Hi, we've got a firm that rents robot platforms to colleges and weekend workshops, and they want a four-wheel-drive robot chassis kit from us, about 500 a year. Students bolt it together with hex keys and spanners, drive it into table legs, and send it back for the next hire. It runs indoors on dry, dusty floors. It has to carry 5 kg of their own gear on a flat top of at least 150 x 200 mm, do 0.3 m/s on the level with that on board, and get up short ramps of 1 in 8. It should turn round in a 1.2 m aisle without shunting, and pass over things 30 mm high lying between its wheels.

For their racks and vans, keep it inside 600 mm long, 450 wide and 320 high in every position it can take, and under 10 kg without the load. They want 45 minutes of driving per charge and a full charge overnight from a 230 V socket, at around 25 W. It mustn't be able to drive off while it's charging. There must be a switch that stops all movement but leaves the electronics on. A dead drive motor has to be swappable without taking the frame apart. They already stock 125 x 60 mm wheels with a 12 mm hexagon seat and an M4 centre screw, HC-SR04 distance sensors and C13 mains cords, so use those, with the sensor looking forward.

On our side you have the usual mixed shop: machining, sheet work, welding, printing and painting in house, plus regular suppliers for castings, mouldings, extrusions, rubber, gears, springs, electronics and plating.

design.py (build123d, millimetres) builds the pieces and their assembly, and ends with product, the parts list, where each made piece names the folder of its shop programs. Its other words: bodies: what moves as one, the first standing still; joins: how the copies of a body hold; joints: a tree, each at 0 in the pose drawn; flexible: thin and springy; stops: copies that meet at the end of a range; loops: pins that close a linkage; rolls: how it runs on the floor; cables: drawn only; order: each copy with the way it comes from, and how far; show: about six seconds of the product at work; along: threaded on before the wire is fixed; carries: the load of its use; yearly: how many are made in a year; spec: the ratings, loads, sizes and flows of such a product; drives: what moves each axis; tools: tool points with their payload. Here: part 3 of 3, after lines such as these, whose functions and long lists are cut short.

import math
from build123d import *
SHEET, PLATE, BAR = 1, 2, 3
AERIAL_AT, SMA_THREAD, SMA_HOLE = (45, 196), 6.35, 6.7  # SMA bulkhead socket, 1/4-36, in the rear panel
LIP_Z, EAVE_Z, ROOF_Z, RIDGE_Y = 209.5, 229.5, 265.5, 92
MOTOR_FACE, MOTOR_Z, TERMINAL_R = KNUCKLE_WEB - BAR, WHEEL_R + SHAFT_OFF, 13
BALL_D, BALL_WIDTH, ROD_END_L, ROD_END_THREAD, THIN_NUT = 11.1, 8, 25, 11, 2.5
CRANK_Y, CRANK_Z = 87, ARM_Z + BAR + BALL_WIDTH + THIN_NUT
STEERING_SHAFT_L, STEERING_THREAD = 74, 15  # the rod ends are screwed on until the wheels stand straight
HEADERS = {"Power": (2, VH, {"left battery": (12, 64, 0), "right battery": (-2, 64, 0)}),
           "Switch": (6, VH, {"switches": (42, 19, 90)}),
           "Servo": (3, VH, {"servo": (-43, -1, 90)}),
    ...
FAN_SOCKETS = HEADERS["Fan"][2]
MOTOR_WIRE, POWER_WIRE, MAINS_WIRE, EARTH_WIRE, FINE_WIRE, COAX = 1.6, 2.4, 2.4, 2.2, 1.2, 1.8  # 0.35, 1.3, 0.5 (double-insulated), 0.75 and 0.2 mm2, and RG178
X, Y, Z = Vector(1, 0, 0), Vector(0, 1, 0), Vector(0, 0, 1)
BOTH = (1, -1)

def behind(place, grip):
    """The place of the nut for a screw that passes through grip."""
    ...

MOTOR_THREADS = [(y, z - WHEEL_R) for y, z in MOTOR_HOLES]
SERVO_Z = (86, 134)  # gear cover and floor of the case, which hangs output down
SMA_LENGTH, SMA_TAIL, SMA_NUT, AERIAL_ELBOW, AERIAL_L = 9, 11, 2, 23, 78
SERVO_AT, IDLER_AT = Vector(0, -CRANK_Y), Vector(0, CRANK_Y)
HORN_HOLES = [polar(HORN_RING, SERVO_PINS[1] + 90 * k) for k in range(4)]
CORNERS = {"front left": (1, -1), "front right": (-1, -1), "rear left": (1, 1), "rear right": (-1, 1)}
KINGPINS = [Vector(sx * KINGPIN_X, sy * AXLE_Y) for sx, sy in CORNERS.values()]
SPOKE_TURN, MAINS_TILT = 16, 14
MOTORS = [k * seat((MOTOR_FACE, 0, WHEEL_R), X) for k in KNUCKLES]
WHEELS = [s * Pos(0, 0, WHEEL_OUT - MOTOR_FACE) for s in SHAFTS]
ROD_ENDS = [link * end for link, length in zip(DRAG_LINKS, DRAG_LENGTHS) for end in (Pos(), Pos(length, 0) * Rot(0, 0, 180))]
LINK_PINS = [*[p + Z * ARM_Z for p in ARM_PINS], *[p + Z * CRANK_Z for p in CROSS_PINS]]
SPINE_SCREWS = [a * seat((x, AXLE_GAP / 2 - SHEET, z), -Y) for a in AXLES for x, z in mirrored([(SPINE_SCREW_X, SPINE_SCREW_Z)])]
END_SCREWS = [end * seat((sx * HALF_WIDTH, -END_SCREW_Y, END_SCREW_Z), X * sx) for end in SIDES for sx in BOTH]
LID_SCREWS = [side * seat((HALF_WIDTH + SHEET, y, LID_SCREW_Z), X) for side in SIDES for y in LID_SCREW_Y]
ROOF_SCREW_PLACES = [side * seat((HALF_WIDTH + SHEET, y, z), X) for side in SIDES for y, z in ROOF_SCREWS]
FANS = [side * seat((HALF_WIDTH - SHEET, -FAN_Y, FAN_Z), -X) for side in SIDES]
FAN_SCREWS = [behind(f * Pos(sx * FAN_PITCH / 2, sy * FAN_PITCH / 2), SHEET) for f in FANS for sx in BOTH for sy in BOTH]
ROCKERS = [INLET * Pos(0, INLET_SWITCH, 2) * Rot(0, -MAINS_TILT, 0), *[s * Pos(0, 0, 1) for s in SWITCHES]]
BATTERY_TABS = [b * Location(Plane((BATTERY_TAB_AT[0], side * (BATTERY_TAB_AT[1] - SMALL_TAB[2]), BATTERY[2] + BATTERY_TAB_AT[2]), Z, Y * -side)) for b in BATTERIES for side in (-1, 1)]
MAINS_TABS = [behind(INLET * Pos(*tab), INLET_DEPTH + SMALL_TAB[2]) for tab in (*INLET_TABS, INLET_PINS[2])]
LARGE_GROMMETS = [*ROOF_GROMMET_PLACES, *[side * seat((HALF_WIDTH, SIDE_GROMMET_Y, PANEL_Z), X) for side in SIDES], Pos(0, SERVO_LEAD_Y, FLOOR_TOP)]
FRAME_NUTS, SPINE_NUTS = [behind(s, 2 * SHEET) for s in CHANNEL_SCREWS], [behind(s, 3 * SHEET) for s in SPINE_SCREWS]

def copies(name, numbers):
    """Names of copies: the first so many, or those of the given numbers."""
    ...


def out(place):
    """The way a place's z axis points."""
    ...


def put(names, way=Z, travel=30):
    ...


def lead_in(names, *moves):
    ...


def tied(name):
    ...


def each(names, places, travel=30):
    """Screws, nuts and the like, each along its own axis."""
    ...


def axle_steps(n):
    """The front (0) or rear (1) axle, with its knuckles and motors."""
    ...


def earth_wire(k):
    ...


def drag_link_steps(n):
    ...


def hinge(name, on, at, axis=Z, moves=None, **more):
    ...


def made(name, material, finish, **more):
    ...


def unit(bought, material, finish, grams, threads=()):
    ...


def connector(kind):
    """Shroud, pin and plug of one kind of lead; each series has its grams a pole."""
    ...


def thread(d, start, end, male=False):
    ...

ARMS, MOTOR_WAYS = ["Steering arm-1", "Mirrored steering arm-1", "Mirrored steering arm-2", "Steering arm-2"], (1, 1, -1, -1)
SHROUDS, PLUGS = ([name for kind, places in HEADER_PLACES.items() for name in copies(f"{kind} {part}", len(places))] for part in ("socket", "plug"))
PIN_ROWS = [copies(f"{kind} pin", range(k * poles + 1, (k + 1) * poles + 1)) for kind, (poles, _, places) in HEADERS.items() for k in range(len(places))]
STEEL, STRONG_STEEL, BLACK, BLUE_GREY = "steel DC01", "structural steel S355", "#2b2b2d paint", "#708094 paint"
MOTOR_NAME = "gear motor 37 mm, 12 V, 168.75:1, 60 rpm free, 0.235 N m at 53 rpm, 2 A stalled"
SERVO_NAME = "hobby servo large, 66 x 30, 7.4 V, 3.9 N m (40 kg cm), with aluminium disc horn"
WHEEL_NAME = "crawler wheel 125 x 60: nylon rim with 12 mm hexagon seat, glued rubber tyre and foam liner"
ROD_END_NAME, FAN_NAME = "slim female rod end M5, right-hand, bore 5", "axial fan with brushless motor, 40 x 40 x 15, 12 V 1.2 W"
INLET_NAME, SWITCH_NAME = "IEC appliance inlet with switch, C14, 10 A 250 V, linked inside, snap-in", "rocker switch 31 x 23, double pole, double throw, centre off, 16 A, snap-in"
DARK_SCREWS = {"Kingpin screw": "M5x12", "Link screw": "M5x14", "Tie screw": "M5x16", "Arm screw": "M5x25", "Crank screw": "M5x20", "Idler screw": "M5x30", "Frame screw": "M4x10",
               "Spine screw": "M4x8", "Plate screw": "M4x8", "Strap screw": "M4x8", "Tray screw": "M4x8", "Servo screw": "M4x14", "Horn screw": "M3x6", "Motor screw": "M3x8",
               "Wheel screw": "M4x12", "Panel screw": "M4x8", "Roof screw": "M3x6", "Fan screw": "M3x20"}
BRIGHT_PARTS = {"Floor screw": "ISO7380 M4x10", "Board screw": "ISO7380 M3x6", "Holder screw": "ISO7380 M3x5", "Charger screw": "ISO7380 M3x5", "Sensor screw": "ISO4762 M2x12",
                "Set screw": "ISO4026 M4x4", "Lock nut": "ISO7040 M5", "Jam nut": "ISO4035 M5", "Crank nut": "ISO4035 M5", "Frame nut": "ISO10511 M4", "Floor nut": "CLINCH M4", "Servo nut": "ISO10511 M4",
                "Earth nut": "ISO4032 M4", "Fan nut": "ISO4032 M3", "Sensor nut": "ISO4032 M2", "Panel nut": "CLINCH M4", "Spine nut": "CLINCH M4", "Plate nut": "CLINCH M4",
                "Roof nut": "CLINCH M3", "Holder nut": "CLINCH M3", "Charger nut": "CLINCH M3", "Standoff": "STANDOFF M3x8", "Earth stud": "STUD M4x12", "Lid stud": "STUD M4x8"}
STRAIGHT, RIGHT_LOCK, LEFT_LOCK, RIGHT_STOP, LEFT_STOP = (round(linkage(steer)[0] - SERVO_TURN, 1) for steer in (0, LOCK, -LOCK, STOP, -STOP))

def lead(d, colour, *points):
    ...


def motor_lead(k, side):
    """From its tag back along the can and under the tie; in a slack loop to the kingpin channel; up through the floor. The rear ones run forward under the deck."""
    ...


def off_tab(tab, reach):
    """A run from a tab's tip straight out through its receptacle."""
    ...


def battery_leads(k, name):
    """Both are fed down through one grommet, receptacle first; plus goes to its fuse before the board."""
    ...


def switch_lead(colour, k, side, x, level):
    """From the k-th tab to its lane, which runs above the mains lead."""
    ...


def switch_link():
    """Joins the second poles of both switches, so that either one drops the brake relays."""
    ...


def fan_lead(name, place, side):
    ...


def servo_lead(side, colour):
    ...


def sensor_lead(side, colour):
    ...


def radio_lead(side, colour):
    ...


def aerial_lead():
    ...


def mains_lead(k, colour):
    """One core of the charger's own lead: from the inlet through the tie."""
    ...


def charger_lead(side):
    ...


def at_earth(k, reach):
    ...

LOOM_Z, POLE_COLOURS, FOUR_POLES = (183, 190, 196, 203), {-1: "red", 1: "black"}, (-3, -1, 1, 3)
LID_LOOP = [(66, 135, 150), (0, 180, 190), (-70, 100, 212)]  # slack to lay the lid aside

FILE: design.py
# Supply rails
#   230 V, 0.1 A   C14 inlet and its switch -> the fixed, double-insulated lead of the sealed and fused charger; earth -> stud in the floor -> lid
#                  the other panels are earthed through their screws, whose seats are masked
#   CHARGE 14 V    the charger limits itself to 0.8 A, and floats the batteries at 13.7 V through J3 and D1; while it is live, Q3 keeps the brakes on
#   BAT 12-13.7 V  two 1.3 Ah blocks side by side (J1, J2), each behind its own 7.5 A fuse; then the 10 A blade fuse F1
#   +12 V, 8 A     BAT through the master switch (J4) and Q1, which U7 opens under 10.5 V and closes over 12 V: both fans (J6, J7, 0.1 A each) and U6
#   VM 12 V, 7.5 A +12 V through the drive switch (J4), which is the stop: it cuts the four motor drivers and the servo's converter
#   7.4 V, 5 A     step-down converter U5 from VM: the servo
#   5 V, 0.5 A     regulator U6: controller A1, sensor, radio and the current amplifier U8
# Loads
#   gear motors    U1 to U4 (DRV8871), two wires each from J8 to J11; each is limited to 1 A, which gives the peak of 1.02 N m, and a
#                  resettable fuse (F2 to F5, 0.35 A held) opens on a stall; A1 reads their current and the servo's on the shunt R13
#                  the wheels stand 55 mm outside the kingpins, so the drivers let them roll while the rover steers on the spot
#   brakes         relays K1 and K2 short all four motors, unless the second poles of both switches (J4) feed their coils and A1 lifts them by Q2
#   servo          its own driver and potentiometer; supply and pulse by three wires from J12
#   sensor, radio  pins of A1, by four wires each from J13 and J14; the radio's aerial stands outside the steel body, on a coaxial lead
CABLES = [
    *[motor_lead(k, side) for k in range(4) for side in BOTH],
    *battery_leads(0, "left battery"), *battery_leads(1, "right battery"),
    switch_lead("red", 0, 5, 52, LOOM_Z[3]), switch_lead("red", 1, 3, 56, LOOM_Z[3] + 3),  # master switch
    switch_lead("yellow", 3, 1, 56, LOOM_Z[3] + 6), switch_link(), switch_lead("yellow", 7, -1, 56, LOOM_Z[3] + 9),  # brake relays
    switch_lead("red", 4, -3, 47, LOOM_Z[3] + 12), switch_lead("red", 5, -5, 56, LOOM_Z[3] + 15),  # drive switch
    *[fan_lead(name, place, side) for name, place in zip(FAN_SOCKETS, FANS) for side in BOTH],
    *[servo_lead(side, colour) for side, colour in ((-2, "black"), (0, "red"), (2, "white"))],
    *[sensor_lead(side, colour) for side, colour in zip(FOUR_POLES, ("red", "yellow", "green", "black"))],
    *[radio_lead(side, colour) for side, colour in zip(FOUR_POLES, ("yellow", "green", "black", "red"))], aerial_lead(),
    mains_lead(0, "brown"), mains_lead(1, "blue"), *[charger_lead(side) for side in BOTH],
    lead(EARTH_WIRE, "green", *off_tab(MAINS_TABS[2], 20), (74, 36, 165), *reversed(at_earth(0, 18))),
    lead(EARTH_WIRE, "green", *at_earth(1, 12), *LID_LOOP, *reversed(at_earth(2, 14))),
]

product = {
    "name": "Four-wheel-drive, four-wheel-steer rover chassis",
    "yearly": 500,
    "pieces": {
        **{k: v for name in ("Tub", "Lid side", "Spine") for k, v in made(name, STEEL, BLUE_GREY).items()},
        **{k: v for name in ("Front panel", "Rear panel", "Roof", "Deck", "Battery cradle", "Cross plate", "Kingpin channel") for k, v in made(name, STEEL, BLACK).items()},
        **{k: v for name in ("Axle strap", "Knuckle", "Steering arm", "Mirrored steering arm", "Tie bar", "Crank", "Idler crank", "Cross link") for k, v in made(name, STRONG_STEEL, BLACK).items()},
        **made("Steering plate", "aluminium 5052-H32", "aluminium"),
        **made("Pivot bush", "brass C360", "brass"),
        **made("Link bush", "brass C360", "brass"),
        **made("Idler post", "aluminium 6061-T6", "aluminium"),
        **made("Steering shaft", "stainless steel 303", "stainless steel",
               threads=[thread(5, (0, 0, 0), (0, 0, STEERING_THREAD), True), thread(5, (0, 0, STEERING_SHAFT_L), (0, 0, STEERING_SHAFT_L - STEERING_THREAD), True)]),
        **made("Hex coupling", "brass C360", "brass"),
        **made("Control board", "FR4", "green plastic"),
        "Rim": unit(WHEEL_NAME, "PA6", "black plastic", 30),
        "Tyre": unit(WHEEL_NAME, "rubber NR", "black rubber", 140),
        "Tyre liner": unit(WHEEL_NAME, "foam", "dark grey foam", 39),
        "Gear motor": unit(MOTOR_NAME, "steel", "steel", 150, [thread(3, (x, y, 0), (x, y, -4)) for x, y in MOTOR_THREADS]),
        "Motor shaft": unit(MOTOR_NAME, "steel", "steel", 7),
        "Servo": unit(SERVO_NAME, "aluminium", "#9c2f2f paint", 150),
        "Servo output": unit(SERVO_NAME, "aluminium", "aluminium", 12, [thread(3, p + Z * (CRANK_Z + PLATE), p + Z * (CRANK_Z + PLATE + 4)) for p in HORN_HOLES]),
        "Rod end": unit(ROD_END_NAME, "zinc steel", "zinc steel", 9, [thread(5, (ROD_END_L, 0, 0), (ROD_END_L - ROD_END_THREAD, 0, 0))]),
        "Rod end ball": unit(ROD_END_NAME, "bearing steel", "chrome", 3.8),
        "Battery": unit("sealed lead-acid battery 12 V 1.3 Ah, 97 x 43 x 52", "ABS", "#707072 plastic", 570),
        "Battery pad": unit("self-adhesive EPDM foam block 24 x 22, 25 thick", "foam", "black foam", 1.2),
        "Fuse holder": unit("in-line holder with cap, mounting tab and mini blade fuse, 32 V 7.5 A", "pa66", "black plastic", 6),
        "Fan": unit(FAN_NAME, "pbt, glass-filled", "dark grey plastic", 14),
        "Fan rotor": unit(FAN_NAME, "pbt, glass-filled", "dark grey plastic", 9),
        "Mains inlet": {**unit(INLET_NAME, "pa6", "#747474 plastic", 22), "inside": "black plastic"},
        "Mains rocker": unit(INLET_NAME, "pc", "#747474 plastic", 1.5),
        "Switch": unit(SWITCH_NAME, "pa66", "#747474 plastic", 11),
        "Switch rocker": unit(SWITCH_NAME, "pa66", "#747474 plastic", 3),
        "Ultrasonic sensor": unit("ultrasonic sensor module HC-SR04, 5 V 15 mA", "FR4", "aluminium", 9),
        "Charger": unit("sealed power supply for floating 12 V lead-acid batteries, 14 V limited to 0.8 A, 230 V 25 VA in, with input fuse, double-insulated, fixed leads, 84 x 45 x 30",
                        "PC V0", "black plastic", 150),
        "Radio": unit("2.4 GHz serial radio receiver with U.FL socket, 5 V 40 mA, self-adhesive", "ABS", "blue plastic", 5),
        "Aerial socket": unit("SMA bulkhead socket on a coaxial lead to U.FL", "brass", "gold", 3.5, [thread(SMA_THREAD, (0, 0, SMA_LENGTH), (0, 0, -SHEET), True)]),
        "Aerial nut": unit("serrated panel nut 1/4-36 for an SMA socket", "brass", "gold", 0.4, [thread(SMA_THREAD, (0, 0, 0), (0, 0, SMA_NUT))]),
        "Aerial": unit("hinged whip aerial 2.4 GHz, 2 dBi, SMA", "TPU", "black plastic", 8, [thread(SMA_THREAD, (0, 0, SMA_NUT + 1.5), (0, 0, SMA_LENGTH + 1.2))]),
        **{name: entry for kind in HEADERS for name, entry in connector(kind).items()},
        "Motor tie": {**unit("cable tie 2.5 x 160, nylon, 80 N", "pa66", "light grey plastic", 0.4), "flexible": True},
        "Mains tie": {**unit("cable tie 2.5 x 100, nylon, 80 N", "pa66", "light grey plastic", 0.14), "flexible": True},
        "Toothed washer": unit("toothed star lock washer DIN 6797 A, M4, 4.3 x 8 x 0.5", "spring steel", "zinc steel", 0.14),
        "Small receptacle": unit("fully insulated crimp push-on terminal for a 4.8 mm tab, spring clip", "brass", "black plastic", 0.7),
        "Large receptacle": unit("fully insulated crimp push-on terminal for a 6.3 mm tab, spring clip", "brass", "black plastic", 1),
        "Tray nut": unit("serrated flange nut M4, class 8, zinc plated", "steel", "zinc steel", 1.46, [thread(4, (0, 0, 0), (0, 0, 4.6))]),
        "Strap nut": {"bought": "CLINCH M4", "finish": "blackened steel"},
        "Earth terminal": unit("crimp ring terminal M4, 0.5-1.5 mm2", "copper", "tin", 0.8),
        "Large grommet": {**unit("rubber grommet for an 18 mm hole, 18 x 14, 1 mm panel", "rubber", "black rubber", 1.6), "flexible": True},
        "Small grommet": {**unit("rubber grommet for a 16 mm hole, 16 x 12, 1 mm panel", "rubber", "black rubber", 1.3), "flexible": True},
        "Sensor spacer": unit("round spacer M2 x 5, bore 2.2, outside 4, nylon", "pa6", "white plastic", 0.05),
        **{name: {"bought": f"ISO7380 {size}", "finish": "blackened steel"} for name, size in DARK_SCREWS.items()},
        **{name: {"bought": standard, "finish": "zinc steel"} for name, standard in BRIGHT_PARTS.items()},
    },
    "bodies": {
        "frame": ["Tub-1"],
        "servo crank": ["Servo output-1", "Crank-1", *copies("Horn screw", 4), "Crank screw-1", "Crank nut-1", "Lock nut-15", "Rod end ball-1", "Link screw-1", "Link bush-5", "Lock nut-13"],
        "idler crank": ["Idler crank-1", "Crank screw-2", "Crank nut-2", "Lock nut-16", "Rod end ball-3", "Link screw-2", "Link bush-6", "Lock nut-14"],
        "cross link": ["Cross link-1"],
        **{f"{end} drag link": [f"Steering shaft-{n + 1}", *copies("Rod end", (2 * n + 1, 2 * n + 2)), *copies("Jam nut", (2 * n + 1, 2 * n + 2))] for n, end in enumerate(("front", "rear"))},
        **{f"{end} tie bar": [f"Tie bar-{n + 1}"] for n, end in enumerate(("front", "rear"))},
        **{f"{corner} knuckle": [f"Knuckle-{k + 1}", ARMS[k], f"Gear motor-{k + 1}", f"Motor tie-{k + 1}", *copies("Motor screw", range(6 * k + 1, 6 * k + 7)), f"Link bush-{k + 1}", f"Lock nut-{k + 9}",
                                 *([f"Tie screw-{k // 2 + 1}"] if k % 2 else [f"Arm screw-{k // 2 + 1}", f"Rod end ball-{k + 2}"])] for k, corner in enumerate(CORNERS)},
        **{f"{corner} wheel": [f"{name}-{k + 1}" for name in ("Motor shaft", "Hex coupling", "Set screw", "Rim", "Tyre", "Tyre liner", "Wheel screw")] for k, corner in enumerate(CORNERS)},
        "left fan": ["Fan rotor-1"], "right fan": ["Fan rotor-2"],
        "mains rocker": ["Mains rocker-1"], "master switch": ["Switch rocker-1"], "drive switch": ["Switch rocker-2"],
    },
    "joins": [
        *[[nut_name, sheet, "press"] for nut_name, sheet in zip(copies("Panel nut", 12), ["Front panel-1"] * 2 + ["Rear panel-1"] * 2 + ["Tub-1"] * 8)],
        *[[name, "Roof-1", "press"] for name in copies("Roof nut", 12)],
        *[[f"Strap nut-{k + 1}", f"Axle strap-{k // 4 + 1}", "press"] for k in range(8)],
        *[[f"Floor nut-{k + 1}", f"Cross plate-{k // 3 + 1}", "press"] for k in range(12)],
        *[[name, "Deck-1", "press"] for name in (*copies("Standoff", 4), *copies("Charger nut", 2))],
        *[[name, "Spine-1", "press"] for name in (*copies("Spine nut", 4), *copies("Plate nut", 6))],
        *[[name, "Tub-1", "press"] for name in ("Earth stud-1", *copies("Holder nut", 2))], ["Lid stud-1", "Roof-1", "press"],
        *[[name, on, "clamp"] for name, on in zip(copies("Small receptacle", 7), ["Battery-1"] * 2 + ["Battery-2"] * 2 + ["Mains inlet-1"] * 3)],
        *[[f"Large receptacle-{k + 1}", f"Switch-{k // 4 + 1}", "clamp"] for k in range(8)],
        *[[f"Motor tie-{k}", f"Gear motor-{k}", "tie"] for k in range(1, 5)],
        *[[name, "Tub-1", "snap"] for name in ("Mains inlet-1", *copies("Switch", 2))],
        *[[name, "Tub-1", "glue"] for name in copies("Battery pad", 4)], ["Radio-1", "Deck-1", "glue"],
        *[[name, "Control board-1", "solder"] for row in PIN_ROWS for name in row],
        *[[name, shroud, "press"] for shroud, row in zip(SHROUDS, PIN_ROWS) for name in row],
        *[[*pair, "snap"] for pair in zip(PLUGS, SHROUDS)],
    ],
    "joints": [
        hinge("steering", "frame", SERVO_AT + Z * SERVO_Z[0], moves="servo crank", range=[LEFT_STOP, RIGHT_STOP]),
        hinge("idler crank", "frame", IDLER_AT + Z * (CRANK_Z + PLATE / 2)),
        hinge("cross link", "servo crank", LINK_PINS[4] - Z * BAR / 2),
        # A drag link has a ball at this end too, and is free to roll a little about its own axis
        hinge("front drag link", "servo crank", ROD_ENDS[0].position), hinge("rear drag link", "idler crank", ROD_ENDS[2].position),
        *[hinge(f"{corner} kingpin", "frame", pin + Z * MOTOR_Z, moves=f"{corner} knuckle") for corner, pin in zip(CORNERS, KINGPINS)],
        hinge("front tie bar", "front left knuckle", LINK_PINS[0] - Z * BAR / 2), hinge("rear tie bar", "rear left knuckle", LINK_PINS[2] - Z * BAR / 2),
        *[hinge(f"{corner} wheel", f"{corner} knuckle", m.position, out(m) * sx) for (corner, (sx, _)), m in zip(CORNERS.items(), MOTORS)],
        *[hinge(name, "frame", (f * Pos(0, 0, 6)).position, out(f)) for name, f in zip(FAN_SOCKETS, FANS)],
        hinge("mains rocker", "frame", ROCKERS[0].position, -Y, range=[0, 2 * MAINS_TILT], holds_by=["Mains rocker-1", "Mains inlet-1"]),
        *[hinge(name, "frame", ROCKERS[k].position, -Y, range=[-8, 8], holds_by=[f"Switch rocker-{k}", f"Switch-{k}"]) for k, name in ((1, "master switch"), (2, "drive switch"))],
    ],
    "stops": [{"joint": "steering", "at": at, "between": ["Idler crank-1", "Pivot bush-10"]} for at in (LEFT_STOP, RIGHT_STOP)],
    "loops": [
        {"between": ["cross link", "idler crank"], "at": LINK_PINS[5] - Z * BAR / 2, "axis": Z},
        {"between": ["front drag link", "front left knuckle"], "at": ROD_ENDS[1].position, "axis": Z, "type": "ball"},
        {"between": ["rear drag link", "rear left knuckle"], "at": ROD_ENDS[3].position, "axis": Z, "type": "ball"},
        {"between": ["front tie bar", "front right knuckle"], "at": LINK_PINS[1] - Z * BAR / 2, "axis": Z},
        {"between": ["rear tie bar", "rear right knuckle"], "at": LINK_PINS[3] - Z * BAR / 2, "axis": Z},
    ],
    "drives": [
        {"joint": "steering", "by": ["Servo-1", "Servo output-1"], "rated": 1.3, "peak": 3.9, "speed": 300},
        *[{"joint": f"{corner} wheel", "by": [f"Gear motor-{k + 1}", f"Motor shaft-{k + 1}"], "rated": 0.235, "peak": 1.02, "speed": 318} for k, corner in enumerate(CORNERS)],
        *[{"joint": name, "by": [f"Fan-{k + 1}", f"Fan rotor-{k + 1}"], "rated": 0.001, "peak": 0.002, "speed": 36000} for k, name in enumerate(FAN_SOCKETS)],
    ],
    "rolls": {"along": [0, -1, 0], "wheels": [[f"{corner} wheel", f"Tyre-{k + 1}"] for k, corner in enumerate(CORNERS)]},
    "tools": [{"on": "Roof-1", "at": [0, 0, ROOF_Z], "payload_kg": 5}],
    "carries": [{"on": ["Roof-1"], "newtons": 49}],
    "cables": CABLES,
    "order": [
        put("Spine-1"), *[lead_in(f"Spine nut-{k}", out(n) * 5, Z * 20) for k, n in enumerate(SPINE_NUTS, 1)], put(copies("Plate nut", 6)),
        {"group": "steering unit", "steps": [
            put("Steering plate-1"), put(["Servo-1", "Servo output-1"], Z, 70), put(copies("Servo screw", 4), -Z, 70), put(copies("Servo nut", 4), Z, 50), put(copies("Idler post", 2), -Z, 70),
            {"group": "linkage", "steps": [
                put("Cross link-1"), put(["Crank-1", "Idler crank-1"]), put([*copies("Link screw", 2), *copies("Crank screw", 2)]),
                put(copies("Link bush", (5, 6)), -Z), put(copies("Lock nut", (13, 14)), -Z), put(copies("Crank nut", 2), -Z),
                *drag_link_steps(0), *drag_link_steps(1), put(copies("Lock nut", (15, 16)), -Z)]},
            put("@linkage", -Z, 50), put(copies("Horn screw", 4), -Z, 50), put(copies("Pivot bush", (9, 10)), -Z, 50), put(copies("Idler screw", 2), -Z, 70), put(copies("Lock nut", (17, 18)), Z, 50)]},
        put("@steering unit", -Z, 100), put(copies("Plate screw", 6), -Z, 70),
        axle_steps(0), put("@front axle", -Y, 60), axle_steps(1), put("@rear axle", Y, 60),
        *[lead_in(f"Spine screw-{k}", out(s) * 11, Z * 50) for k, s in enumerate(SPINE_SCREWS, 1)], put(copies("Arm screw", 2), Z, 100),

        {"group": "tub", "steps": [
            put("Tub-1"), put(["Earth stud-1", *copies("Holder nut", 2)], -Z), *each(copies("Panel nut", range(5, 13)), [behind(s, 0) for s in LID_SCREWS], 10), put(copies("Small grommet", range(5, 11)), Z, 90),
            *each(copies("Large grommet", (5, 6, 7)), LARGE_GROMMETS[4:], 90), put(copies("Battery pad", 4), -Z),
            *[step for k in (1, 2) for step in ({"group": f"battery {k}", "steps": [
                put(f"Battery cradle-{k}"), put(f"Battery-{k}", Z, 80),
                *[lead_in(f"Small receptacle-{n + 1}", out(BATTERY_TABS[n]) * 7, Z * 30) for n in (2 * k - 2, 2 * k - 1)]]}, put(f"@battery {k}", -Z, 80))],
            {"group": "deck", "steps": [
                put("Deck-1"), put([*copies("Standoff", 4), *copies("Charger nut", 2)], -Z), put("Charger-1"), put(copies("Charger screw", 2), Z, 40), put("Radio-1"),
                {"group": "board", "steps": [put("Control board-1"), *[put([shroud, *row]) for shroud, row in zip(SHROUDS, PIN_ROWS)]]},
                put("@board"), put(copies("Board screw", 4))]},
            put("@deck", Z, 90), put(copies("Tray screw", 12), -Z, 80), put(copies("Tray nut", 12), Z, 90),
            put(copies("Fuse holder", 2), Z, 90), put(copies("Holder screw", 2), Z, 90), *earth_wire(0), *earth_wire(1),
            *[lead_in([f"Fan-{k + 1}", f"Fan rotor-{k + 1}"], out(f) * 5, Z * 50) for k, f in enumerate(FANS)], *each(copies("Fan screw", 8), FAN_SCREWS),
            *[lead_in(f"Fan nut-{k + 1}", out(s) * -8, Z * 50) for k, s in enumerate(FAN_SCREWS)],
            put(["Mains inlet-1", "Mains rocker-1"], X, 40), *[put([f"Switch-{k}", f"Switch rocker-{k}"], X, 40) for k in (1, 2)],
            lead_in(copies("Small receptacle", (5, 6, 7)), X * -9, Z * 50), tied("Mains tie-1"), lead_in(copies("Large receptacle", 8), X * -9, Z * 50)]},
        put("@tub", Z, 90),
        {"group": "front panel", "steps": [put("Front panel-1"), *each(copies("Panel nut", (1, 2)), [behind(s, 0) for s in END_SCREWS], 10)]},
        {"group": "rear panel", "steps": [put("Rear panel-1"), *each(copies("Panel nut", (3, 4)), [behind(s, 0) for s in END_SCREWS[2:]], 10),
                                          put("Aerial socket-1", -Y), put("Aerial nut-1", Y)]},
        put("@front panel", -Y, 40), put("@rear panel", Y, 40), put(copies("Floor screw", 12), Z, 90),
        put(copies("Tie bar", 2), -Z), put(copies("Link bush", 4), -Z), put(copies("Lock nut", range(9, 13)), -Z), *each(copies("Panel screw", 4), END_SCREWS),
        put(copies("Sensor screw", 4), -Y), lead_in(copies("Sensor spacer", 4), Y * 14, Z * 60), lead_in("Ultrasonic sensor-1", Y * 20, Z * 60), lead_in(copies("Sensor nut", 4), Y * 16, Z * 60),
        put(PLUGS, Z, 60),
        *[step for k, way in enumerate(map(out, WHEELS), 1) for step in (put([f"Rim-{k}", f"Tyre-{k}", f"Tyre liner-{k}"], way, 50), put(f"Wheel screw-{k}", way, 45))],
        {"group": "lid", "steps": [
            put("Roof-1"), *each(copies("Roof nut", 12), [behind(s, 0) for s in ROOF_SCREW_PLACES], 10), *each(copies("Large grommet", 4), LARGE_GROMMETS),
            put("Lid stud-1", -X), *earth_wire(2),
            put("Lid side-1", X), put("Lid side-2", -X), *each(copies("Roof screw", 12), ROOF_SCREW_PLACES)]},
        put("@lid", Z, 60), *each(copies("Panel screw", range(5, 13)), LID_SCREWS), put("Aerial-1", Y),
    ],
    "show": [
        {"move": {"steering": STRAIGHT}, "seconds": 0.7},
        {"move": {"roll": 360, "left fan": 2880, "right fan": 2880}, "seconds": 1.6},
        {"move": {"steering": LEFT_LOCK}, "seconds": 0.7},
        {"move": {"steering": RIGHT_LOCK}, "seconds": 1},
        {"move": {"steering": STRAIGHT}, "seconds": 0.6},
        {"move": {"roll": 0, "left fan": 5760, "right fan": 5760}, "seconds": 1.6},
    ],
    "spec": {"grams": 7600, "volts": 230, "watts": 25,
             "loads": [{"joint": "steering", "newton_metres": 3.9}, {"joint": "front left wheel", "newton_metres": 1.02}]},
}
